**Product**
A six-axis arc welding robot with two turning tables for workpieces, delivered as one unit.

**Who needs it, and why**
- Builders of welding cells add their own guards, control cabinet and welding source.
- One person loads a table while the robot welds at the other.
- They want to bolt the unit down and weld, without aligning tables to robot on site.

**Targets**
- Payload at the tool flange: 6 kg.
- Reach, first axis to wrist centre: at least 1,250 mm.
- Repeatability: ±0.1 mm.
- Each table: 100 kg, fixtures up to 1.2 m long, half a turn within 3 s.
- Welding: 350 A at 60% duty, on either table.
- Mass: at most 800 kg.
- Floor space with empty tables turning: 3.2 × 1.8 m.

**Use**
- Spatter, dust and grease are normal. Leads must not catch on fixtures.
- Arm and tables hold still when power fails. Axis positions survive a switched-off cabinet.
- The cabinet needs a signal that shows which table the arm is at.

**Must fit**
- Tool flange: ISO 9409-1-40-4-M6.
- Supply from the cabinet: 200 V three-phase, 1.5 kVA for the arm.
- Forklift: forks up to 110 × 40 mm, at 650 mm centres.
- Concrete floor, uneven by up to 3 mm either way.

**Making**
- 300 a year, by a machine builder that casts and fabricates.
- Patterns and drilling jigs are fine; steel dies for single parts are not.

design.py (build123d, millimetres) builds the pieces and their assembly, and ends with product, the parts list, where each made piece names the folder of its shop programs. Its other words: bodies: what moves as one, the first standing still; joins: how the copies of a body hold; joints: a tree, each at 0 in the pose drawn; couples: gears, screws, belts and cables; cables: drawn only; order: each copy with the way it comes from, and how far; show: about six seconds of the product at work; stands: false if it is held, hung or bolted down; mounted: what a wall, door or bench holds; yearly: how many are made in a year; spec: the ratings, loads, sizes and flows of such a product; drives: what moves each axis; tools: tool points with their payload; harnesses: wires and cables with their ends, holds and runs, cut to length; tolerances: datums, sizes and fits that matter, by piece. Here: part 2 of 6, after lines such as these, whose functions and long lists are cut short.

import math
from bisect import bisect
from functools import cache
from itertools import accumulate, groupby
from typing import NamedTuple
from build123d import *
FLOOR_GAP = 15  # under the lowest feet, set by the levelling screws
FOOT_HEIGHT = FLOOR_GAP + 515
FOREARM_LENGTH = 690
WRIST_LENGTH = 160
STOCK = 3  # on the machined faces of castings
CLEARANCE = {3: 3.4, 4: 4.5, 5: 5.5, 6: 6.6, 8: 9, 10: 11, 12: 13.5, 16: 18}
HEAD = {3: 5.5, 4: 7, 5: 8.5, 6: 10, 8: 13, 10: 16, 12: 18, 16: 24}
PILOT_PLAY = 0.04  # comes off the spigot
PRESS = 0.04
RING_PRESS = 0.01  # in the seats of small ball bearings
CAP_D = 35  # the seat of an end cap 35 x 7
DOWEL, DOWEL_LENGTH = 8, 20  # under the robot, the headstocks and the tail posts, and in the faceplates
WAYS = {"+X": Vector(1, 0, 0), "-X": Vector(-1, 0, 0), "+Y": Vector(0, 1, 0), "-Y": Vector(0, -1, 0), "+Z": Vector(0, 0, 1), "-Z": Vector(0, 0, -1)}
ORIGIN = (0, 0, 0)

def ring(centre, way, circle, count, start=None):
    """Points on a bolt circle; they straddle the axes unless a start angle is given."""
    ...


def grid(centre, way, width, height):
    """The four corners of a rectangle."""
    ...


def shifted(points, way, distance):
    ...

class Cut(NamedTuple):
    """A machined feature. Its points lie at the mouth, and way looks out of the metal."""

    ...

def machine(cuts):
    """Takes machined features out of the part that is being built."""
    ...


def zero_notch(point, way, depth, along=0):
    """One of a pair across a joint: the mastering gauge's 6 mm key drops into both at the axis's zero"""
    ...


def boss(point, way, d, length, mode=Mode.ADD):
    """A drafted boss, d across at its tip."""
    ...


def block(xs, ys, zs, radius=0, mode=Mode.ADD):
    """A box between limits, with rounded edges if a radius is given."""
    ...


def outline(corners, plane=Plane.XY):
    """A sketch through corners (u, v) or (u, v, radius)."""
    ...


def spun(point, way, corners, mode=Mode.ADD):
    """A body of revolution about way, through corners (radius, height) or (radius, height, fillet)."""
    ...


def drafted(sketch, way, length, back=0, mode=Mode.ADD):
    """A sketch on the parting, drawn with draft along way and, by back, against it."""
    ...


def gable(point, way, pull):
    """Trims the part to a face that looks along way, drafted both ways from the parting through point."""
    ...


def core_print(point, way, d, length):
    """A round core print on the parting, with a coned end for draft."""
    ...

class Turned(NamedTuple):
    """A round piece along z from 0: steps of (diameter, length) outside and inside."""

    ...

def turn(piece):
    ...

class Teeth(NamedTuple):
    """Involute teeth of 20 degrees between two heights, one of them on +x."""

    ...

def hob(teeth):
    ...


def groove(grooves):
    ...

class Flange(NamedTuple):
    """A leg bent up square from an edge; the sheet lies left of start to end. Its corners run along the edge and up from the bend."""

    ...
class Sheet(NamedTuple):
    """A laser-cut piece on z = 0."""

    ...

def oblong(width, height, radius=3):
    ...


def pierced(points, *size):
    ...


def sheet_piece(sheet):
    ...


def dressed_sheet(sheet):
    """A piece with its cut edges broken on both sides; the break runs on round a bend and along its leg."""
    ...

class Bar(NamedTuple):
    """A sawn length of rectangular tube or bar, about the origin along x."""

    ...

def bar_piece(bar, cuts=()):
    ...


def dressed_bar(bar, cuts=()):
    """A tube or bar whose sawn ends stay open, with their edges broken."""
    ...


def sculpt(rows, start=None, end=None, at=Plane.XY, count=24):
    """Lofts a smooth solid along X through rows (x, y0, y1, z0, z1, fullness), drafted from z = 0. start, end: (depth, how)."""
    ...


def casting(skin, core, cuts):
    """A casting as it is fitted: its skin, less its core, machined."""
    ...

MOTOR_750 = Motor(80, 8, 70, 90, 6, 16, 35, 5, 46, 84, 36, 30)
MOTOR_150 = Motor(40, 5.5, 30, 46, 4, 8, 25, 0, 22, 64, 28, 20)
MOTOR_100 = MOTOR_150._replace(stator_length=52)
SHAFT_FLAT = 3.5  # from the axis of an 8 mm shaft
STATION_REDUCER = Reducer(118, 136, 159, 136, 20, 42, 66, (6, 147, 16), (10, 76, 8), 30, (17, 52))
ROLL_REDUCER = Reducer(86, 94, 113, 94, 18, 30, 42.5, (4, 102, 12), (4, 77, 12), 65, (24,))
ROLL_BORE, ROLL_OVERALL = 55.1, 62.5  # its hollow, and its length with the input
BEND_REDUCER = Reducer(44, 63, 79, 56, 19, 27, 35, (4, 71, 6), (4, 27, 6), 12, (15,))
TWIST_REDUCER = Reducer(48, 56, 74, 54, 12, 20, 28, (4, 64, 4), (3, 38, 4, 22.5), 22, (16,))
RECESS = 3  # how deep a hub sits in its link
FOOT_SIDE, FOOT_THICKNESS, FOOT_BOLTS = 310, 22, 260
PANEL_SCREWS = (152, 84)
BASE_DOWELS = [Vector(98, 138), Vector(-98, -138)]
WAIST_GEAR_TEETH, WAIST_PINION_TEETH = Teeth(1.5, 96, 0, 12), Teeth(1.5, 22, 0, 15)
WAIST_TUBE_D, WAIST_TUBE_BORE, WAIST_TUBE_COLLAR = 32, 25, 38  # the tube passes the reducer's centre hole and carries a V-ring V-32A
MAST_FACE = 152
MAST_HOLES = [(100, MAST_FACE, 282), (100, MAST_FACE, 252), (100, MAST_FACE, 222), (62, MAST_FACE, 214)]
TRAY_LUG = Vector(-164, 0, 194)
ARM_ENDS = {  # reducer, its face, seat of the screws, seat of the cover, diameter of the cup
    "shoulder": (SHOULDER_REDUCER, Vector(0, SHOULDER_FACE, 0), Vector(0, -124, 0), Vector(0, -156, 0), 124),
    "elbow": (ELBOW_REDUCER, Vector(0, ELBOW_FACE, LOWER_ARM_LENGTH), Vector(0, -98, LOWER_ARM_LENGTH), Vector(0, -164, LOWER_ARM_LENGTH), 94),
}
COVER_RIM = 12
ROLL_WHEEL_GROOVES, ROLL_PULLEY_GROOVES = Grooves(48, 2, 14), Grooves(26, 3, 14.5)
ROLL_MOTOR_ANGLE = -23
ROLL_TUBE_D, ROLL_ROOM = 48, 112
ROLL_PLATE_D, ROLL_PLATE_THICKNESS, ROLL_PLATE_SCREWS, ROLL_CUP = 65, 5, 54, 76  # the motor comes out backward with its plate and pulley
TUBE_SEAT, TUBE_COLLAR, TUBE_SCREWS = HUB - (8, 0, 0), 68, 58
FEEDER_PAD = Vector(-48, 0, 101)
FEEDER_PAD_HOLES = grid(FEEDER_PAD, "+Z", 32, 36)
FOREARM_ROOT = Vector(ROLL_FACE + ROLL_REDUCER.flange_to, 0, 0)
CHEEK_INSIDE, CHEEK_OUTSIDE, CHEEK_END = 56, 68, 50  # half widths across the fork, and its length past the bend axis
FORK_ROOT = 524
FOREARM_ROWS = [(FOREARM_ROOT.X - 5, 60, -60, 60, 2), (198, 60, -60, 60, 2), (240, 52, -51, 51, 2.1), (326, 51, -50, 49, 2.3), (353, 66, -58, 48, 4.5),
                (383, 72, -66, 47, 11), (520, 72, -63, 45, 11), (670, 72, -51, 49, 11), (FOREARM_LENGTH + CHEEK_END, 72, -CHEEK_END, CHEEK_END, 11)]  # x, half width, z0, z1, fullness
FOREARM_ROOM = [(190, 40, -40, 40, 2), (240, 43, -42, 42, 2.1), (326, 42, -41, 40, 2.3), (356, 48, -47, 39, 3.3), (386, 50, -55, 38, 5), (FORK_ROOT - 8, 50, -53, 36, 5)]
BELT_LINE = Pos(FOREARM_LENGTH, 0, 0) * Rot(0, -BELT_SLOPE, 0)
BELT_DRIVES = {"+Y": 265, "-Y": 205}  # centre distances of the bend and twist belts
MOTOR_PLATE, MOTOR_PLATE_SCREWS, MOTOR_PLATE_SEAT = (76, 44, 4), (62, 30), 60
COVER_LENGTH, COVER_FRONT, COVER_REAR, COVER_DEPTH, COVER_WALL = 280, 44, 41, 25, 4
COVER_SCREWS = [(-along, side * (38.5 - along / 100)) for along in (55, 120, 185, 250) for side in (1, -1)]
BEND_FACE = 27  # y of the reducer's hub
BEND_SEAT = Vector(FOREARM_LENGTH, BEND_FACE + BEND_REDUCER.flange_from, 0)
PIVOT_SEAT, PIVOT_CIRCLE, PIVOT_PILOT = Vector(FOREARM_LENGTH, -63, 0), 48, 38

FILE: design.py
WRIST_WIRE_HOLE, WRIST_GROMMET = Vector(386, -58, -20), 14  # the wrist wires come out under the cover, in a channel


def on_belt_line(along, y, across=0):
    return (BELT_LINE * Pos(along, y, across)).position


def cheek_cuts(way):
    """The cover face, motor window and tapped holes of one side of the forearm."""
    side = WAYS[way].Y
    mouth, floor = (on_belt_line(-BELT_DRIVES[way], side * y) for y in (CHEEK_OUTSIDE, MOTOR_PLATE_SEAT))
    return [
        Cut("face", way, [(550, side * CHEEK_OUTSIDE, -7)], (382, 122, 1), note="cover face"),
        Cut("pocket", way, [mouth], (MOTOR_PLATE[0] + 6, MOTOR_PLATE[1] + 2, 5.5), CHEEK_OUTSIDE - MOTOR_PLATE_SEAT, note="motor plate"),
        Cut("pocket", way, [floor], (48, 43, 5.5), 20, note="motor window"),
        Cut("tap", way, grid(floor, way, *MOTOR_PLATE_SCREWS), 4, 14, note="motor plate"),
        Cut("tap", way, [on_belt_line(u, side * CHEEK_OUTSIDE, v) for u, v in COVER_SCREWS], 4, 8, note="belt cover"),
    ]


FOREARM_CUTS = [
    *cheek_cuts("+Y"),
    Cut("bore", "+Y", [(FOREARM_LENGTH, CHEEK_OUTSIDE, 0)], BEND_REDUCER.flange + 1, CHEEK_OUTSIDE - BEND_SEAT.Y, note="bend reducer flange"),
    Cut("seat", "+Y", [BEND_SEAT], BEND_REDUCER.nose, 17, note="bend reducer pilot"),
    Cut("tap", "+Y", BEND_REDUCER.flange_holes(BEND_SEAT, "+Y"), 4, 10, note="bend reducer"),
    *cheek_cuts("-Y"),
    Cut("bore", "-Y", [(FOREARM_LENGTH, -CHEEK_OUTSIDE, 0)], 59, CHEEK_OUTSIDE + PIVOT_SEAT.Y, note="pivot sleeve flange"),
    Cut("seat", "-Y", [PIVOT_SEAT], PIVOT_PILOT, 9, note="pivot sleeve"),
    Cut("tap", "-Y", ring(PIVOT_SEAT, "-Y", PIVOT_CIRCLE, 4), 4, 9, note="pivot sleeve"),
    Cut("pocket", "-Y", [(WRIST_WIRE_HOLE.X + 10, -CHEEK_OUTSIDE, WRIST_WIRE_HOLE.Z)], (42, 22, 8.5), CHEEK_OUTSIDE + WRIST_WIRE_HOLE.Y, note="channel of the wrist wires"),
    Cut("drill", "-Y", [WRIST_WIRE_HOLE], WRIST_GROMMET, 16, note="grommet"),
    zero_notch((FOREARM_LENGTH + CHEEK_END + 2, -CHEEK_OUTSIDE, 0), "-Y", 13),
    Cut("face", "-X", [FOREARM_ROOT], 124, note="root"),
    Cut("seat", "-X", [FOREARM_ROOT], ROLL_REDUCER.back, 14, 78, "roll reducer pilot"),
    Cut("tap", "-X", ROLL_REDUCER.flange_holes(FOREARM_ROOT, "-X"), 4, 10, note="roll reducer"),
    zero_notch(FOREARM_ROOT - (0, 0, 64), "-X", 6, 1),
]


@cache
def forearm_skin():
    with BuildPart() as reducer_boss:
        spun((FOREARM_LENGTH, 0, 0), "+Y", [(0, 30), (44, 30), (45, 62), (0, 62)])
        gable((FOREARM_LENGTH, 31, 0), "-Y", "+Z")
    with BuildPart() as skin:
        sculpt([(x, -w, w, z0, z1, n) for x, w, z0, z1, n in FOREARM_ROWS], end=(CHEEK_END, "barrel"), count=48)
        for height in (70, -70):  # the fork widens from the parting
            sections = [outline([(FORK_ROOT - flare, -CHEEK_INSIDE - flare, 20), (780, -CHEEK_INSIDE - flare), (780, CHEEK_INSIDE + flare),
                                 (FORK_ROOT - flare, CHEEK_INSIDE + flare, 20)], Plane.XY.offset(z)) for z, flare in ((0, 0), (height, 1.5))]
            loft(sections, ruled=True, mode=Mode.SUBTRACT)
        add(reducer_boss.part)
        gable(FOREARM_ROOT - (STOCK + 1, 0, 0), "-X", "+Z")
    return skin.part


@cache
def forearm_core():
    with BuildPart() as core:
        sculpt([(x, -w, w, z0, z1, n) for x, w, z0, z1, n in FOREARM_ROOM], count=18)
        core_print((200, 0, 0), "-X", 78, 60)
        block((FORK_ROOT - 20, FORK_ROOT + 25), (-18, 18), (-22, 34), 8)  # way of the torch cable
        for way, centres in BELT_DRIVES.items():  # a hand hole behind each motor, for its plugs
            core_print(on_belt_line(-centres, 0), "-Y" if way == "+Y" else "+Y", 38, 92)
    return core.part


def make_forearm():
    return casting(forearm_skin(), forearm_core(), FOREARM_CUTS)


COVER_SCREW_SEAT = 14
BELT_COVER_CUTS = [
    Cut("face", "-Z", [(-COVER_LENGTH / 2, 0, 0)], (380, 100, 1), note="rim"),
    Cut("sink", "+Z", [(u, v, COVER_DEPTH) for u, v in COVER_SCREWS], 12, COVER_DEPTH - COVER_SCREW_SEAT, note="screw notches"),
    Cut("drill", "+Z", [(u, v, COVER_SCREW_SEAT) for u, v in COVER_SCREWS], CLEARANCE[4], COVER_SCREW_SEAT + 0.5, note="screws"),
]


def cover_outline(inset):
    front, rear = COVER_FRONT - inset, COVER_REAR - inset
    lean = (front - rear) / COVER_LENGTH
    tangent = [Vector(-lean, side * math.sqrt(1 - lean * lean)) for side in (1, -1)]
    back = Vector(-COVER_LENGTH, 0)
    with BuildSketch(Plane.XY.offset(-STOCK)) as sketch:
        with BuildLine():
            ThreePointArc(tangent[1] * front, (front, 0), tangent[0] * front)
            Line(tangent[0] * front, back + tangent[0] * rear)
            ThreePointArc(back + tangent[0] * rear, back - (rear, 0), back + tangent[1] * rear)
            Line(back + tangent[1] * rear, tangent[1] * front)
        make_face()
    return sketch.sketch


@cache
def belt_cover_core():
    with BuildPart() as room:
        drafted(cover_outline(COVER_WALL), "+Z", COVER_DEPTH - COVER_WALL + STOCK)
        fillet(room.edges().group_by(Axis.Z)[-1], 6)
        for u, v in COVER_SCREWS:
            boss((u, v, COVER_DEPTH), "-Z", 18, COVER_DEPTH - COVER_SCREW_SEAT + 3, Mode.SUBTRACT)
            boss((u, v, COVER_DEPTH), "-Z", 10, COVER_DEPTH + STOCK, Mode.SUBTRACT)
        drafted(cover_outline(COVER_WALL), "-Z", 15)
    return room.part


@cache
def belt_cover_skin():
    with BuildPart() as skin:
        drafted(cover_outline(0), "+Z", COVER_DEPTH + STOCK)
        fillet(skin.edges().group_by(Axis.Z)[-1], 10)
        with BuildSketch(Plane.XY.offset(COVER_DEPTH + 1)) as notches, Locations([(u, v + math.copysign(10, v)) for u, v in COVER_SCREWS]):
            SlotCenterToCenter(20, 9, 90)
        drafted(notches.sketch, "-Z", COVER_DEPTH - COVER_SCREW_SEAT - 1, mode=Mode.SUBTRACT)
    return skin.part


def make_belt_cover():
    return casting(belt_cover_skin(), belt_cover_core(), BELT_COVER_CUTS)


# ---------------------------------------------------------------- wrist body

TWIST_TEETH = Teeth(1, 32, 0, 8)
TWIST_SHAFT_Y = -TWIST_TEETH.module * TWIST_TEETH.count
TWIST_FACE = 150  # x of the reducer's hub
TWIST_SEAT = Vector(TWIST_FACE - TWIST_REDUCER.flange_to, 0, 0)
WRIST_LID = 2  # ground on both sides, and clamped unpainted under the reducer's flange
WRIST_FRONT = TWIST_SEAT - (WRIST_LID, 0, 0)
TWIST_GEARS = 114  # x of their front faces
WRIST_HEAD, PINION_LOBE, WRIST_ROOF, CABLE_SLOT, WRIST_SIDE = 38, 22, 91, 13, -53
SLEEVE_D, SLEEVE_SEAT = 24, 96
BEND_SCREW_SEAT = 18
TWIST_SEAL, SEAL_MOUTH = (26, 4), Vector(105, 0, 0)  # a lip seal on the hollow input shuts the gear room
CURRENT_JOINT = Vector(WRIST_ROOF + 2, 0, 0)  # screwed in from behind, outside the gear room
WRIST_RIB = -55
SLEEVE_SCREW, WRIST_NIPPLE, WRIST_VENT = Vector(82, WRIST_RIB, 0), Vector(119, WRIST_RIB, 0), Vector(113, 33, 0)
MITRE_PORT = Vector(-26, TWIST_SHAFT_Y, 0)  # the mitre pair is greased through it with a needle, round which the air leaves
WRIST_BODY_CUTS = [
    Cut("spot", "-Y", [(0, WRIST_SIDE, 0)], 64, note="bearing face"),
    Cut("bore", "-Y", [(0, WRIST_SIDE, 0)], CAP_D, BEND_SCREW_SEAT - WRIST_SIDE, note="mitre room and way to the hub screws"),
    Cut("seat", "-Y", [(0, WRIST_SIDE, 0)], 37 + RING_PRESS, 8, CAP_D, "6805 bearing, whose outer ring floats"),
    Cut("spot", "-Y", [(101, WRIST_RIB, 0)], (66, 26, 8.5), note="rib"),
    zero_notch((101, WRIST_RIB, 0), "-Y", 2),
    Cut("tap", "-Y", [SLEEVE_SCREW, WRIST_NIPPLE], 6, 14, note="sleeve screw and grease nipple"),
    Cut("spot", "+Y", [(0, BEND_FACE + 2, 0)], 96, note="reducer face"),
    Cut("seat", "+Y", [(0, BEND_FACE + 2, 0)], BEND_REDUCER.hub, 2, note="bend reducer pilot"),
    Cut("drill", "+Y", BEND_REDUCER.hub_holes((0, BEND_FACE, 0), "+Y"), CLEARANCE[4], 10, note="hub screws"),
    Cut("spot", "+Y", [WRIST_VENT], 12, note="vent"),
    Cut("tap", "+Y", [WRIST_VENT], 6, 15, note="vent"),
    Cut("face", "+X", [WRIST_FRONT - (0, 8, 0)], (110, 90, 1), note="lid face"),
    Cut("seat", "+X", [WRIST_FRONT], TWIST_REDUCER.back, 9 - WRIST_LID, note="twist reducer pilot"),
    Cut("bore", "+X", [TWIST_SEAT - (9, 0, 0)], 36, TWIST_SEAT.X - 9 - SEAL_MOUTH.X, note="gear room"),
    Cut("seat", "+X", [SEAL_MOUTH], *TWIST_SEAL, note="lip seal"),
    Cut("bore", "+X", [WRIST_FRONT + (0, TWIST_SHAFT_Y, 0)], CAP_D, WRIST_FRONT.X - SLEEVE_SEAT, note="pinion room"),
    Cut("ream", "+X", [(SLEEVE_SEAT, TWIST_SHAFT_Y, 0)], SLEEVE_D, 85, note="shaft sleeve"),
    Cut("tap", "+X", [SEAL_MOUTH - (TWIST_SEAL[1], 0, 0)], 20, 14, note="current joint"),
    Cut("tap", "+X", TWIST_REDUCER.flange_holes(WRIST_FRONT, "+X"), 4, 8, note="twist reducer"),
    Cut("sink", "-X", [CURRENT_JOINT - (20, 0, 0)], 24, 20, note="seat of the current joint"),
    Cut("spot", "-X", [MITRE_PORT], 12, note="grease port of the mitre room"),
    Cut("tap", "-X", [MITRE_PORT], 6, 12, note="grease port of the mitre room"),
]


@cache
def wrist_body_skin():
    front = WRIST_FRONT.X + STOCK
    with BuildPart() as skin:
        sculpt([(-28, -55, -CABLE_SLOT, -28, 28, 6), (20, -55, -CABLE_SLOT, -28, 28, 6), (45, -53, -CABLE_SLOT, -27, 27, 5), (112, -52, -CABLE_SLOT, -22, 22, 2.6)], (28, "barrel"), count=20)
        sculpt([(-30, CABLE_SLOT, 32.5, -30, 30, 6), (20, CABLE_SLOT, 32.5, -30, 30, 6), (60, CABLE_SLOT, 30, -27, 27, 5), (112, CABLE_SLOT, 29, -24, 24, 3)], (30, "barrel"), count=20)
        spun(ORIGIN, "+X", [(0, WRIST_ROOF), (32, WRIST_ROOF + 1, 8), (WRIST_HEAD, 112, 30), (WRIST_HEAD, front - 1), (0, front + 1)])
        spun((0, TWIST_SHAFT_Y, 0), "+X", [(0, 70), (14, 70), (PINION_LOBE, WRIST_ROOF, 20), (PINION_LOBE, front - 1), (0, front)])
        drafted(outline([(73, -45), (73, WRIST_RIB - 2, 2), (128, WRIST_RIB - 2, 2), (128, -45)]), "+Z", 8, 8)
    return skin.part


def make_wrist_body():
    return casting(wrist_body_skin(), None, WRIST_BODY_CUTS)


# ---------------------------------------------------------------- headstock housing: x along the station's axis, from the reducer's hub

HEADSTOCK_FOOT, HEADSTOCK_TOP, HEADSTOCK_FRONT = -135, 136, -7
UPRIGHT = Plane(ORIGIN, x_dir=(0, 0, 1), z_dir=(0, 1, 0))
HEADSTOCK_ROWS = [(HEADSTOCK_FOOT - 6, -142, 97), (-100, -142, 97), (0, -118, 95), (HEADSTOCK_TOP + 1, -90, 88)]  # z, rear x, half width
HEADSTOCK_SEAT = Vector(-STATION_REDUCER.flange_to, 0, 0)
HEADSTOCK_MOTOR = Vector(-92, 0, 0)
HEADSTOCK_NIPPLE = HEADSTOCK_MOTOR + (0, 0, 48)
HEADSTOCK_VENT = HEADSTOCK_MOTOR - (0, 0, 46)  # opened while grease is pumped in
COLUMN_X, COLUMN_SCREWS = -75, (70, 150)
# Either side takes the home switch; the other takes the welding return brush
SIDE_PADS = {way: Vector(-28, WAYS[way].Y * 92, 0) for way in ("-Y", "+Y")}
SWITCH_SEAT = Vector(-1, 0, -20)  # from the middle of its pad
BRUSH_SCREWS = 60
HEADSTOCK_EYE = Vector(-48, 0, HEADSTOCK_TOP - 2)
SWITCH_SCREWS, SWITCH_DEPTH = 20, 20  # between the two holes of a switch, and its height
HEADSTOCK_TOOLING = [(50, -100), (-50, -100), (0, 105)]
HEADSTOCK_JIG = [Cut("drill", way, [(x, *hole) for hole in HEADSTOCK_TOOLING], 7, 66, note="tooling holes") for way, x in (("+X", HEADSTOCK_FRONT + 1), ("-X", HEADSTOCK_ROWS[0][1] - 1))]
HEADSTOCK_CUTS = [
    Cut("face", "-Z", [(COLUMN_X, 0, HEADSTOCK_FOOT)], (150, 210, 1), note="foot"),
    Cut("tap", "-Z", grid((COLUMN_X, 0, HEADSTOCK_FOOT), "-Z", *COLUMN_SCREWS), 10, 22, note="column"),
    Cut("ream", "-Z", ring((COLUMN_X, 0, HEADSTOCK_FOOT), "-Z", COLUMN_SCREWS[1], 2), DOWEL, 12, note="dowels"),
    Cut("bore", "+X", [(HEADSTOCK_FRONT + 1, 0, 0)], STATION_REDUCER.flange + 5, HEADSTOCK_FRONT + 1 - HEADSTOCK_SEAT.X, 126, "reducer flange"),
    Cut("seat", "+X", [HEADSTOCK_SEAT], STATION_REDUCER.back, 26, 126, "reducer pilot"),
    Cut("tap", "+X", STATION_REDUCER.flange_holes(HEADSTOCK_SEAT, "+X"), 6, 13, note="reducer"),
    Cut("bore", "-X", [HEADSTOCK_MOTOR - (44, 0, 0)], 116, 44, 60, "motor cup"),
    Cut("seat", "-X", [HEADSTOCK_MOTOR], MOTOR_750.pilot, 4, 60, "motor pilot"),
    Cut("tap", "-X", [*MOTOR_750.holes(HEADSTOCK_MOTOR, "-X"), HEADSTOCK_NIPPLE, HEADSTOCK_VENT], 6, 17, note="motor, grease nipple and vent"),
    *[cut for way, pad in SIDE_PADS.items() for cut in (
        Cut("spot", way, [pad - (7, 0, 0)], (62, 78, 5.5), note="side pad"),
        Cut("tap", way, ring(pad + SWITCH_SEAT, way, SWITCH_SCREWS, 2, 0), 4, 7, note="home switch"),
        Cut("tap", way, ring(pad, way, BRUSH_SCREWS, 2), 6, 10, note="brush holder"))],
    Cut("spot", "+Z", [HEADSTOCK_EYE], 24, note="eye bolt"),
    Cut("tap", "+Z", [HEADSTOCK_EYE], 8, 16, note="eye bolt"),
]


@cache
def headstock_housing_skin():
    with BuildPart() as skin:
        sculpt([(z, rear, HEADSTOCK_FRONT, -w, w, 9) for z, rear, w in HEADSTOCK_ROWS], end=(12, "flat"), at=UPRIGHT, count=30)
        gable((0, 0, HEADSTOCK_TOP), "+Z", "+Y")
        gable((0, 0, HEADSTOCK_FOOT - 5), "-Z", "+Y")
    return skin.part


@cache
def headstock_housing_core():
    motor, reducer = HEADSTOCK_MOTOR.X - STOCK, HEADSTOCK_SEAT.X + STOCK
    with BuildPart() as core:
        sculpt([(-118, -132, -16, -88, 88, 8), (0, -108, -16, -86, 86, 8), (HEADSTOCK_TOP - 13, -81, -16, -79, 79, 8)], at=UPRIGHT, count=8)
        block((-112, -38), (-58, 58), (HEADSTOCK_FOOT - 35, -100), 10)
        spun(ORIGIN, "+X", [(0, -150), (66, -150), (66, -86), (76, -76), (81, -62), (81, -50), (90, -48), (90, 0), (0, 0)], Mode.SUBTRACT)
        block((-66, 0), (-100, 100), (-45, 45), 4, Mode.SUBTRACT)  # the reducer's boss joins both side walls
        spun(ORIGIN, "+X", [(0, -170), (55, -166), (55, motor, 3), (32, motor), (32, motor + 17), (65, motor + 17, 4), (65, reducer), (79, reducer), (79, 20), (0, 24)])
    return core.part


def make_headstock_housing():
    return casting(headstock_housing_skin(), headstock_housing_core(), HEADSTOCK_JIG + HEADSTOCK_CUTS)


# ---------------------------------------------------------------- gears, shafts and sleeves

WAIST_SPIGOT, TWIST_SPIGOT, WRIST_SHAFT = 50, 20, 8
LAND_RELIEF = 0.1  # off a lip seal's land, within its h11, so that the gear passes over it without scoring it
KEYS = {16: (5, 10), 20: (4, 11.5), 24: (8, 15), 50: (8, 27.5)}  # shaft: the key's width, and its top from the axis
KEY_TOP_PLAY = 0.2
WAIST_GEAR = Turned([(WAIST_GEAR_TEETH.tip, 12)], [(WAIST_SPIGOT, 12)])
WAIST_PINION = Turned([(WAIST_PINION_TEETH.tip, 15), (28, 17)], [(MOTOR_750.shaft, 32)])
PINION_WASHER = (20, 5.3, 3)  # it spans the pinion's bore, clear of the shaft's end, and clamps the pinion against the shaft's shoulder
TWIST_GEAR = Turned([(TWIST_TEETH.tip, 8)], [(TWIST_SPIGOT, 8)], 0.3)
TWIST_PINION = Turned([(TWIST_TEETH.tip, 8), (17, 7), (10, 1)], [(WRIST_SHAFT, 16)], 0.3)
PULLEY_GROOVES = ROLL_PULLEY_GROOVES._replace(count=20)
PULLEY, ROLL_PULLEY = (Turned([(10, 1), (flange, 1.5), (grooves.outside, 12)], [(WRIST_SHAFT, grooves.end)], 0.3) for flange, grooves in ((35, PULLEY_GROOVES), (44, ROLL_PULLEY_GROOVES)))
PULLEY_NOSE, BELT_MIDDLE = 70.5, 79
PULLEY_SCREW, ROLL_PULLEY_SCREW = (Cut("tap", "+X", [(grooves.outside / 2, 0, BELT_MIDDLE - PULLEY_NOSE)], 4, round(grooves.outside / 2) - 1, note="set screw")
                                   for grooves in (PULLEY_GROOVES, ROLL_PULLEY_GROOVES))
WHEEL_PILOT, WHEEL_WEB, WHEEL_SCREWS = 2, 7, 60  # the large roll pulley is a slip fit on the reducer's input, and is screwed to its end
WHEEL_BORE, WHEEL_RECESS = ROLL_TUBE_D + 2, WHEEL_SCREWS + HEAD[3] + 1  # round the cable tube, and round the heads of the screws
ROLL_WHEEL = Turned([(80, 1.5), (ROLL_WHEEL_GROOVES.outside, 12.5)], [(ROLL_REDUCER.shaft, WHEEL_PILOT), (WHEEL_BORE, WHEEL_WEB), (WHEEL_RECESS, 5)], 0.3)
ROLL_WHEEL_HOLES = [Cut("drill", "+Z", ring((0, 0, WHEEL_PILOT + WHEEL_WEB), "+Z", WHEEL_SCREWS, 4), CLEARANCE[3], WHEEL_WEB + 0.5, note="screws")]
ROLL_INPUT_END = ROLL_REDUCER.length - ROLL_OVERALL  # from the reducer's hub
TWIST_PINION_SCREW = Cut("tap", "+X", [(8.5, 0, 11.5)], 4, 7, note="set screw")
MITRE_TEETH, MITRE_BACK, MITRE_SCREW = 20, 20, 4
MITRE_SHIM = (10, 8.1, 0.5)  # chosen at assembly, to set the mesh
BEARING_SEAT = (16 - RING_PRESS, 5)  # 688 bearing
PIVOT_SLEEVE = Turned([(25 + RING_PRESS, 7), (28, 3), (PIVOT_PILOT - PILOT_PLAY, 7), (58, 5), (24, 2.5)], [(18, 7), BEARING_SEAT, (14, 7.5), BEARING_SEAT], 0.3)
PIVOT_NOSE = WRIST_SIDE + 7
PIVOT_HOLES = [Cut("drill", "+Z", ring((0, 0, 22), "+Z", PIVOT_CIRCLE, 4), CLEARANCE[4], 6, note="screws")]
SHAFT_SLEEVE = Turned([(SLEEVE_D - 2, 45), (SLEEVE_D - PILOT_PLAY / 2, 30), (28, 2)], [BEARING_SEAT, (14, 67), BEARING_SEAT], 0.3)  # pushed in by hand, and locked by a set screw
SHAFT_TIP = 8  # from the apex of the mitre pair
TWIST_SHAFT = Turned([(WRIST_SHAFT, TWIST_GEARS - SHAFT_TIP)])
MITRE_SHAFT = Turned([(WRIST_SHAFT, PULLEY_NOSE + PULLEY.length + TWIST_SHAFT_Y - SHAFT_TIP)])
TUBE_PRESS = 0.09  # the tube is also trapped by its collar, over a V-ring
WAIST_TUBE = Turned([(WAIST_TUBE_D, 92), (WAIST_TUBE_COLLAR, 3), (WAIST_TUBE_D + TUBE_PRESS, 22)], [(WAIST_TUBE_BORE, 117)], 1)
TUBE_ROOT, TUBE_FLANGE = 30, 3
ROLL_TUBE = Turned([(ROLL_TUBE_D - 0.1, TUBE_ROOT), (TUBE_COLLAR, TUBE_FLANGE), (ROLL_TUBE_D, 85)])
ROLL_WAYS = {"torch cable": (7, 30), "wrist wires": (-16, 12)}  # height over the axis and bore: each has a way of its own
ROLL_TUBE_CUTS = [*[Cut("way", "+Z", [(0, y, ROLL_TUBE.length)], d, ROLL_TUBE.length / 2 + 1, note=name) for name, (y, d) in ROLL_WAYS.items()],
                  *[Cut("way", "-Z", [(0, y, 0)], d, ROLL_TUBE.length / 2, note=name) for name, (y, d) in ROLL_WAYS.items()],
                  Cut("drill", "-Z", ring((0, 0, TUBE_ROOT), "+Z", TUBE_SCREWS, 3, 90), CLEARANCE[4], TUBE_FLANGE + 1, note="screws")]


def keyway(shaft, length, start=0, mode=Mode.SUBTRACT):
    """A parallel key on +x of a shaft along z, or the way for it in a hub."""
    width, top = KEYS[shaft]
    block((shaft / 2 - 2, top + KEY_TOP_PLAY * (mode == Mode.SUBTRACT)), (-width / 2, width / 2), (start, start + length), mode=mode)


def turned_piece(blank, cuts=()):
    with BuildPart() as piece:
        turn(blank)
        machine(cuts)
    return piece.part


def spur_gear(blank, teeth, set_screw=None):
    with BuildPart() as piece:
        turn(blank)
        hob(teeth)
        machine([set_screw]) if set_screw else keyway(blank.inside[0][0], blank.length)
    return piece.part


def shaft_flats(shaft):
    """A flat for the set screw at each end."""
    ends = [(WRIST_SHAFT / 2, 0, z) for z in (3, shaft.length - 3)]
    return [Cut("pocket", "+X", ends, (24, 19.5, 3.5), WRIST_SHAFT / 2 - SHAFT_FLAT, note="flats"),
            Cut("pocket", "+X", [(WRIST_SHAFT / 2, 0, shaft.length - 10)], (24, 9, 3.5), WRIST_SHAFT / 2 - SHAFT_FLAT, note="longer flat at the outer end")]


def make_waist_gear():
    return spur_gear(WAIST_GEAR, WAIST_GEAR_TEETH)


def make_waist_pinion():
    return spur_gear(WAIST_PINION, WAIST_PINION_TEETH)


def make_twist_gear():
    return spur_gear(TWIST_GEAR, TWIST_TEETH)


def make_twist_pinion():
    return spur_gear(TWIST_PINION, TWIST_TEETH, TWIST_PINION_SCREW)


def toothed_pulley(blank, grooves, cuts):
    with BuildPart() as piece:
        turn(blank)
        groove(grooves)
        machine(cuts)
    return piece.part


def make_pulley():
    return toothed_pulley(PULLEY, PULLEY_GROOVES, [PULLEY_SCREW])


def make_roll_motor_pulley():
    return toothed_pulley(ROLL_PULLEY, ROLL_PULLEY_GROOVES, [ROLL_PULLEY_SCREW])


def make_roll_input_pulley():
    return toothed_pulley(ROLL_WHEEL, ROLL_WHEEL_GROOVES, ROLL_WHEEL_HOLES)


def make_pivot_sleeve():
    return turned_piece(PIVOT_SLEEVE, PIVOT_HOLES)


def make_shaft_sleeve():
    return turned_piece(SHAFT_SLEEVE)


def make_twist_shaft():
    return turned_piece(TWIST_SHAFT, shaft_flats(TWIST_SHAFT))


def make_mitre_shaft():
    return turned_piece(MITRE_SHAFT, shaft_flats(MITRE_SHAFT))


def make_waist_cable_tube():
    return turned_piece(WAIST_TUBE)


def make_roll_cable_tube():
    return turned_piece(ROLL_TUBE, ROLL_TUBE_CUTS)


# ---------------------------------------------------------------- tool flange, ISO 9409-1-40-4-M6, and the torch's insulator

TOOL_CIRCLE, TOOL_PILOT, TOOL_BORE, TOOL_PIN = 40, 50, 25, 6
TOOL_FLANGE = Turned([(56, 7), (TOOL_PILOT - PILOT_PLAY, 5)], [(TWIST_REDUCER.hub, 2), (16, 5), (TOOL_BORE, 5)])
TOOL_HUB = Vector(0, 0, TWIST_FACE - WRIST_LENGTH)
FLANGE_TOP = Vector(0, 0, TOOL_FLANGE.length)
FLANGE_SCREW_SINK = 5
TOOL_FLANGE_CUTS = [
    Cut("sink", "+Z", TWIST_REDUCER.hub_holes(FLANGE_TOP, "-Z"), 6, FLANGE_SCREW_SINK, note="hub screws"),
    Cut("drill", "+Z", TWIST_REDUCER.hub_holes(FLANGE_TOP - (0, 0, FLANGE_SCREW_SINK), "-Z"), CLEARANCE[3], 5.3, note="hub screws"),
    Cut("tap", "+Z", ring(FLANGE_TOP, "+Z", TOOL_CIRCLE, 4), 6, 12.5, note="tool screws"),
    Cut("ream", "+Z", [FLANGE_TOP + (TOOL_CIRCLE / 2, 0, 0)], TOOL_PIN, 6.5, note="tool pin"),
]
TORCH_PILOT, TORCH_PIN = 22, 4  # they centre and clock the shock mount
INSULATOR = Turned([(68, 18)], [(TOOL_PILOT, RECESS), (16, 12), (TORCH_PILOT, RECESS)])
INSULATOR_TOP, TORCH_CIRCLE, INSULATOR_SINK = Vector(0, 0, INSULATOR.length), 59, 11  # the earthed screw heads lie 3.4 under the torch
WASHER = (12, 6.4, 1.6)
INSULATOR_CUTS = [
    Cut("sink", "+Z", ring(INSULATOR_TOP, "+Z", TOOL_CIRCLE, 4), 13, INSULATOR_SINK, note="tool screws"),
    Cut("drill", "+Z", ring(INSULATOR_TOP - (0, 0, INSULATOR_SINK), "+Z", TOOL_CIRCLE, 4), CLEARANCE[6], 4.5, note="tool screws"),
    Cut("ream", "+Z", [INSULATOR_TOP + (TOOL_CIRCLE / 2, 0, 0)], TOOL_PIN, 15.5, note="tool pin"),
    Cut("tap", "+Z", ring(INSULATOR_TOP, "+Z", TORCH_CIRCLE, 4, 0), 4, 13, note="shock mount"),
    Cut("ream", "+Z", [INSULATOR_TOP - (TOOL_CIRCLE / 2, 0, 0)], TORCH_PIN, 6, note="torch pin"),
]


def make_tool_flange():
    return turned_piece(TOOL_FLANGE, TOOL_FLANGE_CUTS)


def make_insulator():
    return turned_piece(INSULATOR, INSULATOR_CUTS)

# ---------------------------------------------------------------- sheet pieces of the arm

MOTOR_PLATE_SHEET = Sheet(MOTOR_PLATE[2], oblong(*MOTOR_PLATE[:2], 5), [(0, 0, MOTOR_100.pilot + 0.3), *pierced(grid(ORIGIN, "+Z", *MOTOR_PLATE_SCREWS), 8, 4.5, 2.2)],
                          [Cut("tap", "+Z", MOTOR_100.holes((0, 0, MOTOR_PLATE[2]), "+Z"), 4, 6)])  # its slots tension the belt
ROLL_PLATE_SHEET = Sheet(ROLL_PLATE_THICKNESS, ROLL_PLATE_D, [(0, 0, MOTOR_150.pilot + 0.3), *pierced(ring(ORIGIN, "+Z", ROLL_PLATE_SCREWS, 4, -ROLL_MOTOR_ANGLE), 6, 4.5, 2)],
                         [Cut("tap", "+Z", ring((0, 0, ROLL_PLATE_THICKNESS), "+Z", MOTOR_150.circle, 4, 45 - ROLL_MOTOR_ANGLE), 4, 7)])  # x lies along its belt
HUB_COVERS = {end: Sheet(2, cup + 2 * COVER_RIM, pierced(ring(ORIGIN, "+Z", cup + COVER_RIM, 4), CLEARANCE[4])) for end, (*_, cup) in ARM_ENDS.items()}
PANEL_THICKNESS, SOCKET_SCREWS = 6, (32, 83)  # Han 10B bulkhead housings
SOCKETS = {"power": Vector(-46, 0, PANEL_THICKNESS), "signal": Vector(2, 0, PANEL_THICKNESS)}
BOARD_CENTRE, BOARD_SIZE, BOARD_SCREWS, STANDOFF_LENGTH = Vector(49, 0, PANEL_THICKNESS), (46, 60, 1.6), (38, 52), 12
EARTH_POINT, EARTH_LUG = Vector(49, 14, PANEL_THICKNESS), 1
BOARD_CORNER, BOARD_HOLE, HOLDER_RIVETS = 3, 3.2, 17
CONNECTOR_PLATE = Sheet(PANEL_THICKNESS, oblong(180, 106, 5), [*pierced(SOCKETS.values(), 35, 60, 1), *pierced(grid(ORIGIN, "+Z", *PANEL_SCREWS), CLEARANCE[5])],
                        [*[Cut("tap", "+Z", grid(p, "+Z", *SOCKET_SCREWS), 4, 8) for p in SOCKETS.values()], Cut("drill", "+Z", grid(BOARD_CENTRE, "+Z", *BOARD_SCREWS), 4.2, 7),
                         Cut("tap", "+Z", [EARTH_POINT], 6, 9, note="earth stud")])
BRACKET_THICKNESS = 6
FEEDER_FOOT, FEEDER_SCREWS = Vector(-140, 0, FEEDER_PAD.Z + BRACKET_THICKNESS), (70, 36)
BRACKET_LEG = [(0, 0), (145, 0), (145, 30, 5), (0, 30, 5)]
BRACKET_HOLES = (-212, -176, -140, -104)
FEEDER_INSULATOR = Sheet(3, oblong(100, 84, 5), pierced(grid(ORIGIN, "+Z", *FEEDER_SCREWS), CLEARANCE[8]))
FEEDER_SOLE = FEEDER_FOOT + (0, 0, FEEDER_INSULATOR.thickness)
FEEDER_BRACKET = Sheet(BRACKET_THICKNESS, [(-230, -33), (-85, -33), (-85, -29, 2), (-20, -29, 5), (-20, 29, 5), (-85, 29, 2), (-85, 33), (-230, 33)],
                       [*pierced(FEEDER_PAD_HOLES, CLEARANCE[6]), *pierced(grid(FEEDER_FOOT, "+Z", *FEEDER_SCREWS), CLEARANCE[8])],
                       [Cut("drill", way, [(x, WAYS[way].Y * 47, 30) for x in BRACKET_HOLES], 9, 7, note="cable tie holes") for way in ("+Y", "-Y")],
                       [Flange((-230, -33), (-85, -33), BRACKET_LEG), Flange((-85, 33), (-230, 33), BRACKET_LEG)], 8)
TRAY_INSIDE, TRAY_OUTSIDE, TRAY_EDGE, TRAY_THICKNESS, TRAY_BEND = 151, 232, -210, 6, 8  # the tray is also the zone switch's cam
TRAY_TOP = TRAY_LUG.Z + TRAY_THICKNESS
TRAY_CLIP = Vector(-4, TRAY_EDGE - TRAY_BEND, 292)
TRAY_TIES = (128, 168)  # degrees round the turret
TRAY_TRACK = 200
MAST_D, MAST_WALL, MAST_BEND, MAST_CRANK, MAST_TURN = 42, 3, 130, 30, 22
MAST_STRAIGHTS = (330, 145, 600)
MAST_FOOT = Vector(0, MAST_FACE + 10 + MAST_D / 2, TRAY_TOP)
MAST_CHORD = Vector(0, MAST_BEND, 0) - Vector(0, MAST_BEND, 0).rotate(Axis.X, -MAST_CRANK)
MAST_STEP = (MAST_CHORD * 2 + Vector(0, 0, MAST_STRAIGHTS[1]).rotate(Axis.X, -MAST_CRANK)).rotate(Axis.Z, MAST_TURN)
MAST_TOP = MAST_FOOT + MAST_STEP + (0, 0, MAST_STRAIGHTS[0] + MAST_STRAIGHTS[2])


def tray_outline():
    with BuildSketch() as sketch:
        Circle(TRAY_OUTSIDE)
        Circle(TRAY_INSIDE, mode=Mode.SUBTRACT)
        Polygon((-250, TRAY_EDGE), (20, TRAY_EDGE), (20, 0), (25, 0), (25, 250), (-250, 250), align=None, mode=Mode.INTERSECT)
    return sketch.sketch


CABLE_TRAY = Sheet(TRAY_THICKNESS, tray_outline,
                   [*pierced([TRAY_LUG], CLEARANCE[8]), *pierced([MAST_FOOT], 12),
                    *pierced([Vector(TRAY_TRACK + side, 0).rotate(Axis.Z, a) for a in TRAY_TIES for side in (-12, 12)], 7)],
                   [Cut("tap", "+Y", [TRAY_CLIP - (0, 0, TRAY_LUG.Z)], 6, 9)],
                   [Flange((-50, TRAY_EDGE), (20, TRAY_EDGE), [(0, 0), (70, 0), (70, 122, 10), (10, 122, 10), (0, 25)])], TRAY_BEND)
PLATE_TOP, PLATE_TIE = 305, 40
MAST_PLATE = Sheet(10, [(-22, TRAY_TOP), (118, TRAY_TOP), (118, PLATE_TOP, 5), (-22, PLATE_TOP, 5)],
                   [*[(x, z, CLEARANCE[8]) for x, _, z in MAST_HOLES], (PLATE_TIE, PLATE_TOP - 15, 10)])


def wrist_lid_outline():
    with BuildSketch() as sketch:
        Circle(WRIST_HEAD)
        with Locations((TWIST_SHAFT_Y, 0)):
            Circle(PINION_LOBE)
    return sketch.sketch


WRIST_LID_SHEET = Sheet(WRIST_LID, wrist_lid_outline, [(0, 0, TWIST_REDUCER.back + 0.3), *pierced(TWIST_REDUCER.flange_holes(ORIGIN, "+Z"), CLEARANCE[4])])


def make_wrist_lid():
    return sheet_piece(WRIST_LID_SHEET)


def make_motor_plate():
    return sheet_piece(MOTOR_PLATE_SHEET)


def make_roll_motor_plate():
    return sheet_piece(ROLL_PLATE_SHEET)


def make_feeder_insulator():
    return sheet_piece(FEEDER_INSULATOR)


def make_shoulder_cover():
    return sheet_piece(HUB_COVERS["shoulder"])


def make_elbow_cover():
    return sheet_piece(HUB_COVERS["elbow"])


def make_connector_plate():
    return sheet_piece(CONNECTOR_PLATE)


def make_feeder_bracket():
    return sheet_piece(FEEDER_BRACKET)


def make_cable_tray():
    return dressed_sheet(CABLE_TRAY)


def make_mast_plate():
    return sheet_piece(MAST_PLATE)


def make_mast():
    """It steps outward to clear the elbow motor and the feeder."""
    with BuildPart() as piece:
        with BuildLine() as path:
            run = Line(ORIGIN, (0, 0, MAST_STRAIGHTS[0]))
            for angle, straight in zip((-MAST_CRANK, MAST_CRANK), MAST_STRAIGHTS[1:]):
                centre = run @ 1 + (run % 1).rotate(Axis.X, math.copysign(90, angle)) * MAST_BEND
                bend = TangentArc(run @ 1, centre + (run @ 1 - centre).rotate(Axis.X, angle), tangent=run % 1)
                run = Line(bend @ 1, bend @ 1 + (bend % 1) * straight)
        with BuildSketch():
            Circle(MAST_D / 2)
            Circle(MAST_D / 2 - MAST_WALL, mode=Mode.SUBTRACT)
        sweep(path=path.wire())
    return piece.part


def make_battery_board():
    return sheet_piece(Sheet(BOARD_SIZE[2], oblong(*BOARD_SIZE[:2], BOARD_CORNER), pierced([*grid(ORIGIN, "+Z", *BOARD_SCREWS), *ring(ORIGIN, "+Z", HOLDER_RIVETS, 2)], BOARD_HOLE)))


# ---------------------------------------------------------------- common base: each station is the other, turned half round

CELL_CENTRE = (-25, -30, 0)
STATIONS = [Pos(*CELL_CENTRE) * Rot(0, 0, turn) for turn in (0, 180)]
FRAME_TOP, FRAME_INSIDE, FRAME_END, SPINE = FLOOR_GAP + 200, 1140, 695, 255
TAIL_RAIL_X = 585
LONG_TUBE = Bar(80, 120, 6, 2 * FRAME_INSIDE)
END_RAIL = Bar(160, 120, 6, 2 * FRAME_END)
TAIL_RAIL = Bar(76, 150, 6, FRAME_END - SPINE)
TIE_TUBE = LONG_TUBE._replace(length=FRAME_INSIDE - TAIL_RAIL_X - TAIL_RAIL.width / 2)
CROSS_TUBE, CROSS_TUBE_X = LONG_TUBE._replace(length=2 * (SPINE - LONG_TUBE.width)), 175  # under each end wall of the pedestal
FRAME_UNDER = FRAME_TOP - LONG_TUBE.height
FORK_POCKET, FORK_POCKET_X = Bar(140, 60, 6, 2 * SPINE), -325
CENTRE_FOOT, CENTRE_FOOT_X = FORK_POCKET._replace(length=120, bevel=45), 472
CORNER_FOOT = FORK_POCKET._replace(length=120)
RAIL_FOOT = Bar(76, 50, 5, 120)
JACK_X = 36  # from the middle of a foot toward its open end: a hollow levelling screw, with an anchor through it
JACK_HEAD, JACK_PROUD, JACK_NUT, ANCHOR_WASHER, ANCHOR_NUT, ANCHOR_PROUD = 8, 14, (30, 20, 10), (20, 10.5, 2), (16, 10, 8.4), 13
END_RAIL_X = FRAME_INSIDE + END_RAIL.width / 2
PAD, DECK_SHEET, DECK_WIDTH, SOLE = 12, 6, 430, 20
SOLE_TOP = FRAME_TOP + PAD + SOLE
SPINDLE = Vector(-1138, -590, FLOOR_GAP + 615)
SPINDLES = [station * Pos(SPINDLE) for station in STATIONS]
PAD_Y, PAD_LENGTH = -472, 440
COLUMN_FOOT_SCREWS, POST_FOOT_SCREWS = (104, 166), (130, 146)
COLUMN_SPOT, POST_SPOT = Vector(SPINDLE.X + COLUMN_X, SPINDLE.Y), Vector(640, SPINDLE.Y)
TAIL_PAD_X = 660


def jack_hole(foot):
    return Cut("tap", "-Z", [(JACK_X, 0, -foot.height / 2)], 20, foot.wall + 3, note="levelling screw")


def dowel_spots(centre, screws):
    """Two dowels, each between two screws of a rectangle."""
    return ring(centre, "+Z", screws[1], 2)


def pad_holes(centre, screws):
    return [Cut("tap", "+Z", grid(centre, "+Z", *screws), 10, 16, note="foot screws"), Cut("ream", "+Z", dowel_spots(centre, screws), DOWEL, PAD + 1, note="dowels")]


def foot_holes(screws):
    return [Cut("drill", "-Z", grid(ORIGIN, "+Z", *screws), CLEARANCE[10], SOLE + 1, note="foot screws"), Cut("ream", "-Z", dowel_spots(ORIGIN, screws), DOWEL, SOLE + 1, note="dowels")]


# The seats of the robot, the headstocks and the beams are faced, and all feet and pads drilled, after welding and stress relief.
RAIL_PAD = Sheet(PAD, oblong(END_RAIL.width - 2 * END_RAIL.wall, PAD_LENGTH), [], pad_holes(COLUMN_SPOT + (END_RAIL_X, -PAD_Y, PAD), COLUMN_FOOT_SCREWS))
TAIL_PAD = Sheet(PAD, oblong(220, PAD_LENGTH), [], pad_holes(POST_SPOT + (-TAIL_PAD_X, -PAD_Y, PAD), POST_FOOT_SCREWS))
DECK_LENGTHS = (1540, 260, 260)
SWITCH_HOLE, SWITCH_HOLE_D = Vector(-220, -150, FRAME_TOP + DECK_SHEET / 2), 18  # an M12 plug passes it
DECK_PLATE = Sheet(DECK_SHEET, oblong(DECK_LENGTHS[0], DECK_WIDTH), [*pierced([SWITCH_HOLE], SWITCH_HOLE_D), *pierced(grid(ORIGIN, "+Z", DECK_LENGTHS[0] - 40, DECK_WIDTH - 40), 10)])
CABLE_HATCH = (-85, 0, 70, 90, 30)
TREAD_SLOTS = [(x, y, 6, 36, 2.5) for x in range(-110, 111, 22) for y in range(-175, 176, 50) if not (x < -30 and abs(y) < 50 or abs(x) < 30 and abs(y) == 125)]
TREAD_PLATE = Sheet(DECK_SHEET, oblong(DECK_LENGTHS[1] - 6, DECK_WIDTH), [CABLE_HATCH, (0, 125, 36), (0, -125, 36), *TREAD_SLOTS])
END_DECK = Sheet(DECK_SHEET, oblong(DECK_LENGTHS[2], DECK_WIDTH))
ROBOT_SEAT = Vector(0, 0, SOLE - 2)  # milled across the pedestal's plate
PEDESTAL_BOTTOM, PEDESTAL_TOP = FRAME_TOP + DECK_SHEET + SOLE, FOOT_HEIGHT - ROBOT_SEAT.Z
PEDESTAL_HEIGHT, PEDESTAL_HALF, PEDESTAL_WALL = PEDESTAL_TOP - PEDESTAL_BOTTOM, 155, 8
PEDESTAL_LEAN = 6
PEDESTAL_FLARE = PEDESTAL_HEIGHT * math.tan(math.radians(PEDESTAL_LEAN))
PEDESTAL_SOLE = Sheet(SOLE, oblong(420, DECK_WIDTH - 16, 10), [(0, -CELL_CENTRE[1], 220)])  # it spans both long tubes
PEDESTAL_SIDE = Sheet(PEDESTAL_WALL, [(-PEDESTAL_HALF - PEDESTAL_FLARE, 0), (PEDESTAL_HALF + PEDESTAL_FLARE, 0), (PEDESTAL_HALF, PEDESTAL_HEIGHT), (-PEDESTAL_HALF, PEDESTAL_HEIGHT)])
PEDESTAL_END = Sheet(PEDESTAL_WALL, oblong((PEDESTAL_HEIGHT - PEDESTAL_WALL * math.sin(math.radians(PEDESTAL_LEAN))) / math.cos(math.radians(PEDESTAL_LEAN)),
                                           2 * (PEDESTAL_HALF - PEDESTAL_WALL), 2))
PEDESTAL_JIG = [Cut("drill", "+Z", grid((0, 0, SOLE), "+Z", FOOT_BOLTS, 338), 7, SOLE + 1, note="tooling holes")]
PEDESTAL_CUTS = [Cut("face", "+Z", [ROBOT_SEAT], (340, FOOT_SIDE + 6, 1), note="robot's seat"),
                 Cut("tap", "+Z", grid(ROBOT_SEAT, "+Z", FOOT_BOLTS, FOOT_BOLTS), 16, 23, note="foot bolts"),
                 Cut("ream", "+Z", shifted(BASE_DOWELS, "+Z", ROBOT_SEAT.Z), DOWEL, SOLE, note="dowels")]
PEDESTAL_PLATE = Sheet(SOLE, oblong(330, 360, 10), [(0, 0, 180)], PEDESTAL_JIG + PEDESTAL_CUTS)
ZONE_SWITCH = Vector(25, 188, 169)  # its face is 3 under the tray
SWITCH_POST = Sheet(8, [(-24, -ROBOT_SEAT.Z), (18, -ROBOT_SEAT.Z), (18, 187, 4), (-24, 187, 4)], [], [Cut("tap", "+Z", ring((0, ZONE_SWITCH.Z, 8), "+Z", SWITCH_SCREWS, 2), 4, 10)])

# ---------------------------------------------------------------- positioners: x along the axis, from the headstock reducer's hub

COLUMN_FOOT = Sheet(SOLE, oblong(150, 200, 8), [(0, 0, 40)], foot_holes(COLUMN_FOOT_SCREWS))
COLUMN_CAP = Sheet(PAD, oblong(132, 190, 10), [(0, 0, 50)], [Cut("drill", "+Z", grid((0, 0, PAD), "+Z", *COLUMN_SCREWS), CLEARANCE[10], PAD + 1, note="headstock screws"),
                                                              Cut("ream", "+Z", dowel_spots((0, 0, PAD), COLUMN_SCREWS), DOWEL, PAD + 1, note="dowels")])
COLUMN = Bar(120, 100, 6, SPINDLE.Z + HEADSTOCK_FOOT - PAD - SOLE_TOP)
COLUMN_BACK = Vector(COLUMN.length / 2 - 90, 0, COLUMN.height / 2)
COLUMN_CLIP = Cut("tap", "+Z", [COLUMN_BACK + (0, y, 0) for y in (-32, 32)], 6, 9)
JUNCTION_BOX, BOX_SCREWS = (70, 44, 58), 84
COLUMN_BOX = Cut("tap", "+Z", ring(COLUMN_BACK, "+Z", BOX_SCREWS, 2, 0), 4, 8)
# A laminate cup and bushes insulate the faceplate from the reducer, and a pad and bushes the pillow block from its post
HUB_WEB, HUB_CUP, BUSH_COLLAR = 4, 130, 3
HUB_INSULATOR = Turned([(HUB_CUP - PILOT_PLAY, RECESS + HUB_WEB)], [(STATION_REDUCER.hub, RECESS), (25, HUB_WEB)])
HUB_INSULATOR_HOLES = [Cut("drill", "+Z", STATION_REDUCER.hub_holes((0, 0, HUB_INSULATOR.length), "+Z"), CLEARANCE[10], HUB_WEB + 1)]
FACEPLATE = Turned([(274, 20)], [(HUB_CUP, RECESS), (CAP_D, 20 - RECESS)], 1)
FACEPLATE_BACK = HUB_WEB - RECESS
FACEPLATE_FACE = FACEPLATE_BACK + FACEPLATE.length
BEAM_SCREWS, BEAM_DOWELS = ([Vector(side * 68, height, 0) for side in (-1, 1) for height in heights] for heights in ((-12, -56), (-34,)))
# The brush runs on an unbroken copper track, from radius 109 outward. Inside that, a screw head stands 3 from the home switch, where the plate is 8 away
HOME_DOGS, DOG_HEAD = [Vector(side * 99, SWITCH_SEAT.Z) for side in (-1, 1)], 5
TRACK_SCREWS = ring(ORIGIN, "+Z", 151, 6, 0)
BRUSH_TRACK = Sheet(3, FACEPLATE.outside[0][0], [(0, 0, 140), *pierced(TRACK_SCREWS, CLEARANCE[5]), *pierced(HOME_DOGS, HEAD[8] + 1)])
FACEPLATE_HOLES = [Cut("drill", "+Z", STATION_REDUCER.hub_holes((0, 0, FACEPLATE.length), "+Z"), CLEARANCE[12], 18, note="bushes of the hub screws"),
                   Cut("tap", "+Z", shifted(BEAM_SCREWS, "+Z", FACEPLATE.length), 10, 24, note="beam"),
                   Cut("ream", "+Z", shifted(BEAM_DOWELS, "+Z", FACEPLATE.length), DOWEL, FACEPLATE.length + 1, note="dowels"),
                   Cut("tap", "-Z", HOME_DOGS, 8, 12, note="home dog, on the side of the switch"),
                   Cut("tap", "-Z", TRACK_SCREWS, 5, 9, note="brush track")]
TAIL_BEARING, TAIL_SHAFT_D, BLOCK_HEIGHT, BLOCK_SCREWS, BLOCK_FOOT = 1722, 40, 49.2, 137, 18  # UCP208 pillow block
BLOCK_PAD = Sheet(3, oblong(62, 184), pierced(ring(ORIGIN, "+Z", BLOCK_SCREWS, 2), CLEARANCE[12]))
BLOCK_SHIM = BLOCK_PAD._replace(thickness=0.8)  # chosen when the tailstock is lined up
POST_TOP = -BLOCK_HEIGHT - BLOCK_PAD.thickness - BLOCK_SHIM.thickness
POST_CAP = Bar(62, 47, 0, 184)
POST_CAP_HOLES = [Cut("tap", "+Z", ring((0, 0, POST_CAP.height / 2), "+Z", BLOCK_SCREWS, 2, 0), 12, 22, note="pillow block")]
POST_HEIGHT = SPINDLE.Z + POST_TOP - POST_CAP.height - SOLE_TOP
POST_FOOT = Sheet(SOLE, oblong(176, 180, 8), [], foot_holes(POST_FOOT_SCREWS))
POST_HALF, POST_DEPTHS = 44, (84, 46)
TAIL_POST = Sheet(6, [(0, -POST_HALF), (POST_HEIGHT, -POST_HALF), (POST_HEIGHT, POST_HALF), (0, POST_HALF)], [], [],
                  [Flange((0, -POST_HALF), (POST_HEIGHT, -POST_HALF), [(0, 0), (POST_HEIGHT, 0), (POST_HEIGHT, POST_DEPTHS[1]), (0, POST_DEPTHS[0])]),
                   Flange((POST_HEIGHT, POST_HALF), (0, POST_HALF), [(0, 0), (POST_HEIGHT, 0), (POST_HEIGHT, POST_DEPTHS[0]), (0, POST_DEPTHS[1])])], 8)
SHELF_UNDER, SHELF_TOP, SHELF_WIDTH = 15, 40, 130
BEAM_FROM, BEAM_TO = FACEPLATE_FACE + SOLE, 1655
HEAD_PLATE = Sheet(SOLE, [(-86, -78, 8), (86, -78, 8), (86, SHELF_TOP), (52, SHELF_TOP), (52, -52, 46), (-52, -52, 46), (-52, SHELF_TOP), (-86, SHELF_TOP)], [],
                   [Cut("drill", "-Z", BEAM_SCREWS, CLEARANCE[10], SOLE + 1, note="beam screws"), Cut("ream", "-Z", BEAM_DOWELS, DOWEL, SOLE + 1, note="dowels")])
TAIL_SPIGOT, TAIL_PIERCED = 28, 22  # its seat is bored after welding, in line with the head plate's face and dowels
TAIL_PLATE = Sheet(SOLE, oblong(SHELF_WIDTH, 2 * SHELF_TOP), [(0, 0, TAIL_PIERCED)], [Cut("seat", "+Z", [(0, 0, SOLE)], TAIL_SPIGOT, SOLE + 0.5, TAIL_PIERCED, "tail shaft")])
TAIL_SHAFT = Turned([(TAIL_SPIGOT + PRESS, SOLE), (TAIL_SHAFT_D - 0.02, 132)], [], 1)
DROP_ENDS, DROP = (130, 1615), 215
DROP_TUBE = Bar(76, 76, 4, DROP_ENDS[1] - DROP_ENDS[0])
DROP_UPRIGHT = DROP_TUBE._replace(length=DROP + SHELF_UNDER)
SHELF_TIPS = (500, 1308)
FLAT_ENDS, FLAT_DROP = (173, 1578), 110
FLAT_TUBE = Bar(76, 38, 4, FLAT_ENDS[1] - FLAT_ENDS[0])
FLAT_UPRIGHT = Bar(76, 25, 0, FLAT_DROP + SHELF_UNDER)
SHELVES = {"head": (BEAM_FROM, SHELF_TIPS[0]), "tail": (SHELF_TIPS[1], BEAM_TO), "short head": (BEAM_FROM, FLAT_ENDS[0] + 25), "short tail": (FLAT_ENDS[1] - 25, BEAM_TO)}
SHELF_BARS = {name: Bar(SHELF_WIDTH, SHELF_TOP - SHELF_UNDER, 0, end - start) for name, (start, end) in SHELVES.items()}
SHELF_GUSSET = Sheet(8, [(0, 0), (0, -205), (12, -205), (115, -12), (115, 0)])
END_GUSSET = Sheet(8, [(-SHELF_WIDTH / 2, 0), (-30, -190), (30, -190), (SHELF_WIDTH / 2, 0)])
CORNER_GUSSET = Sheet(6, [(0, 0, 3), (120, 0), (120, 10), (10, 120), (0, 120)])
LOCATOR = Bar(50, 25, 0, 60)
FLAT_LOCATORS = (290, 375, 470)
LOCATOR_HOLE = Cut("tap", "+Z", [(15, 0, LOCATOR.height / 2)], 8, LOCATOR.height + 4, note="rest screw")
SHELF_HOLES = {name: [Cut("tap", way, [(tip * (SHELF_BARS[name].length / 2 - 15), WAYS[way].Y * SHELF_WIDTH / 2, 0)], 8, 18, note="fixture screws") for way in ("-Y", "+Y")]
               for name, tip in (("head", 1), ("tail", -1))}
SHELF_HOLES["tail"] += [Cut("tap", "+Z", ring((SHELF_BARS["tail"].length / 2 - 15, 0, SHELF_BARS["tail"].height / 2), "+Z", 80, 2), 8, SHELF_TOP - SHELF_UNDER + 4, note="fixture screws")]


def make_long_tube():
    return bar_piece(LONG_TUBE)


def make_end_rail():
    return dressed_bar(END_RAIL)


def make_tail_rail():
    return dressed_bar(TAIL_RAIL)


def make_tie_tube():
    return bar_piece(TIE_TUBE)


def make_fork_pocket():
    return dressed_bar(FORK_POCKET)


def make_corner_foot():
    return bar_piece(CORNER_FOOT, [jack_hole(CORNER_FOOT)])


def make_centre_foot():
    return bar_piece(CENTRE_FOOT, [jack_hole(CENTRE_FOOT)])


def make_cross_tube():
    return bar_piece(CROSS_TUBE)


def make_rail_foot():
    return bar_piece(RAIL_FOOT, [jack_hole(RAIL_FOOT)])


def make_column():
    return bar_piece(COLUMN, [COLUMN_CLIP, COLUMN_BOX])


def make_drop_tube():
    return dressed_bar(DROP_TUBE)


def make_drop_upright():
    return bar_piece(DROP_UPRIGHT)


def make_flat_tube():
    return dressed_bar(FLAT_TUBE)


def make_flat_upright():
    return bar_piece(FLAT_UPRIGHT)


def make_locator():
    return bar_piece(LOCATOR, [LOCATOR_HOLE])


def make_head_shelf():
    return dressed_bar(SHELF_BARS["head"], SHELF_HOLES["head"])


def make_tail_shelf():
    return dressed_bar(SHELF_BARS["tail"], SHELF_HOLES["tail"])


def make_short_head_shelf():
    return bar_piece(SHELF_BARS["short head"])


def make_short_tail_shelf():
    return bar_piece(SHELF_BARS["short tail"])
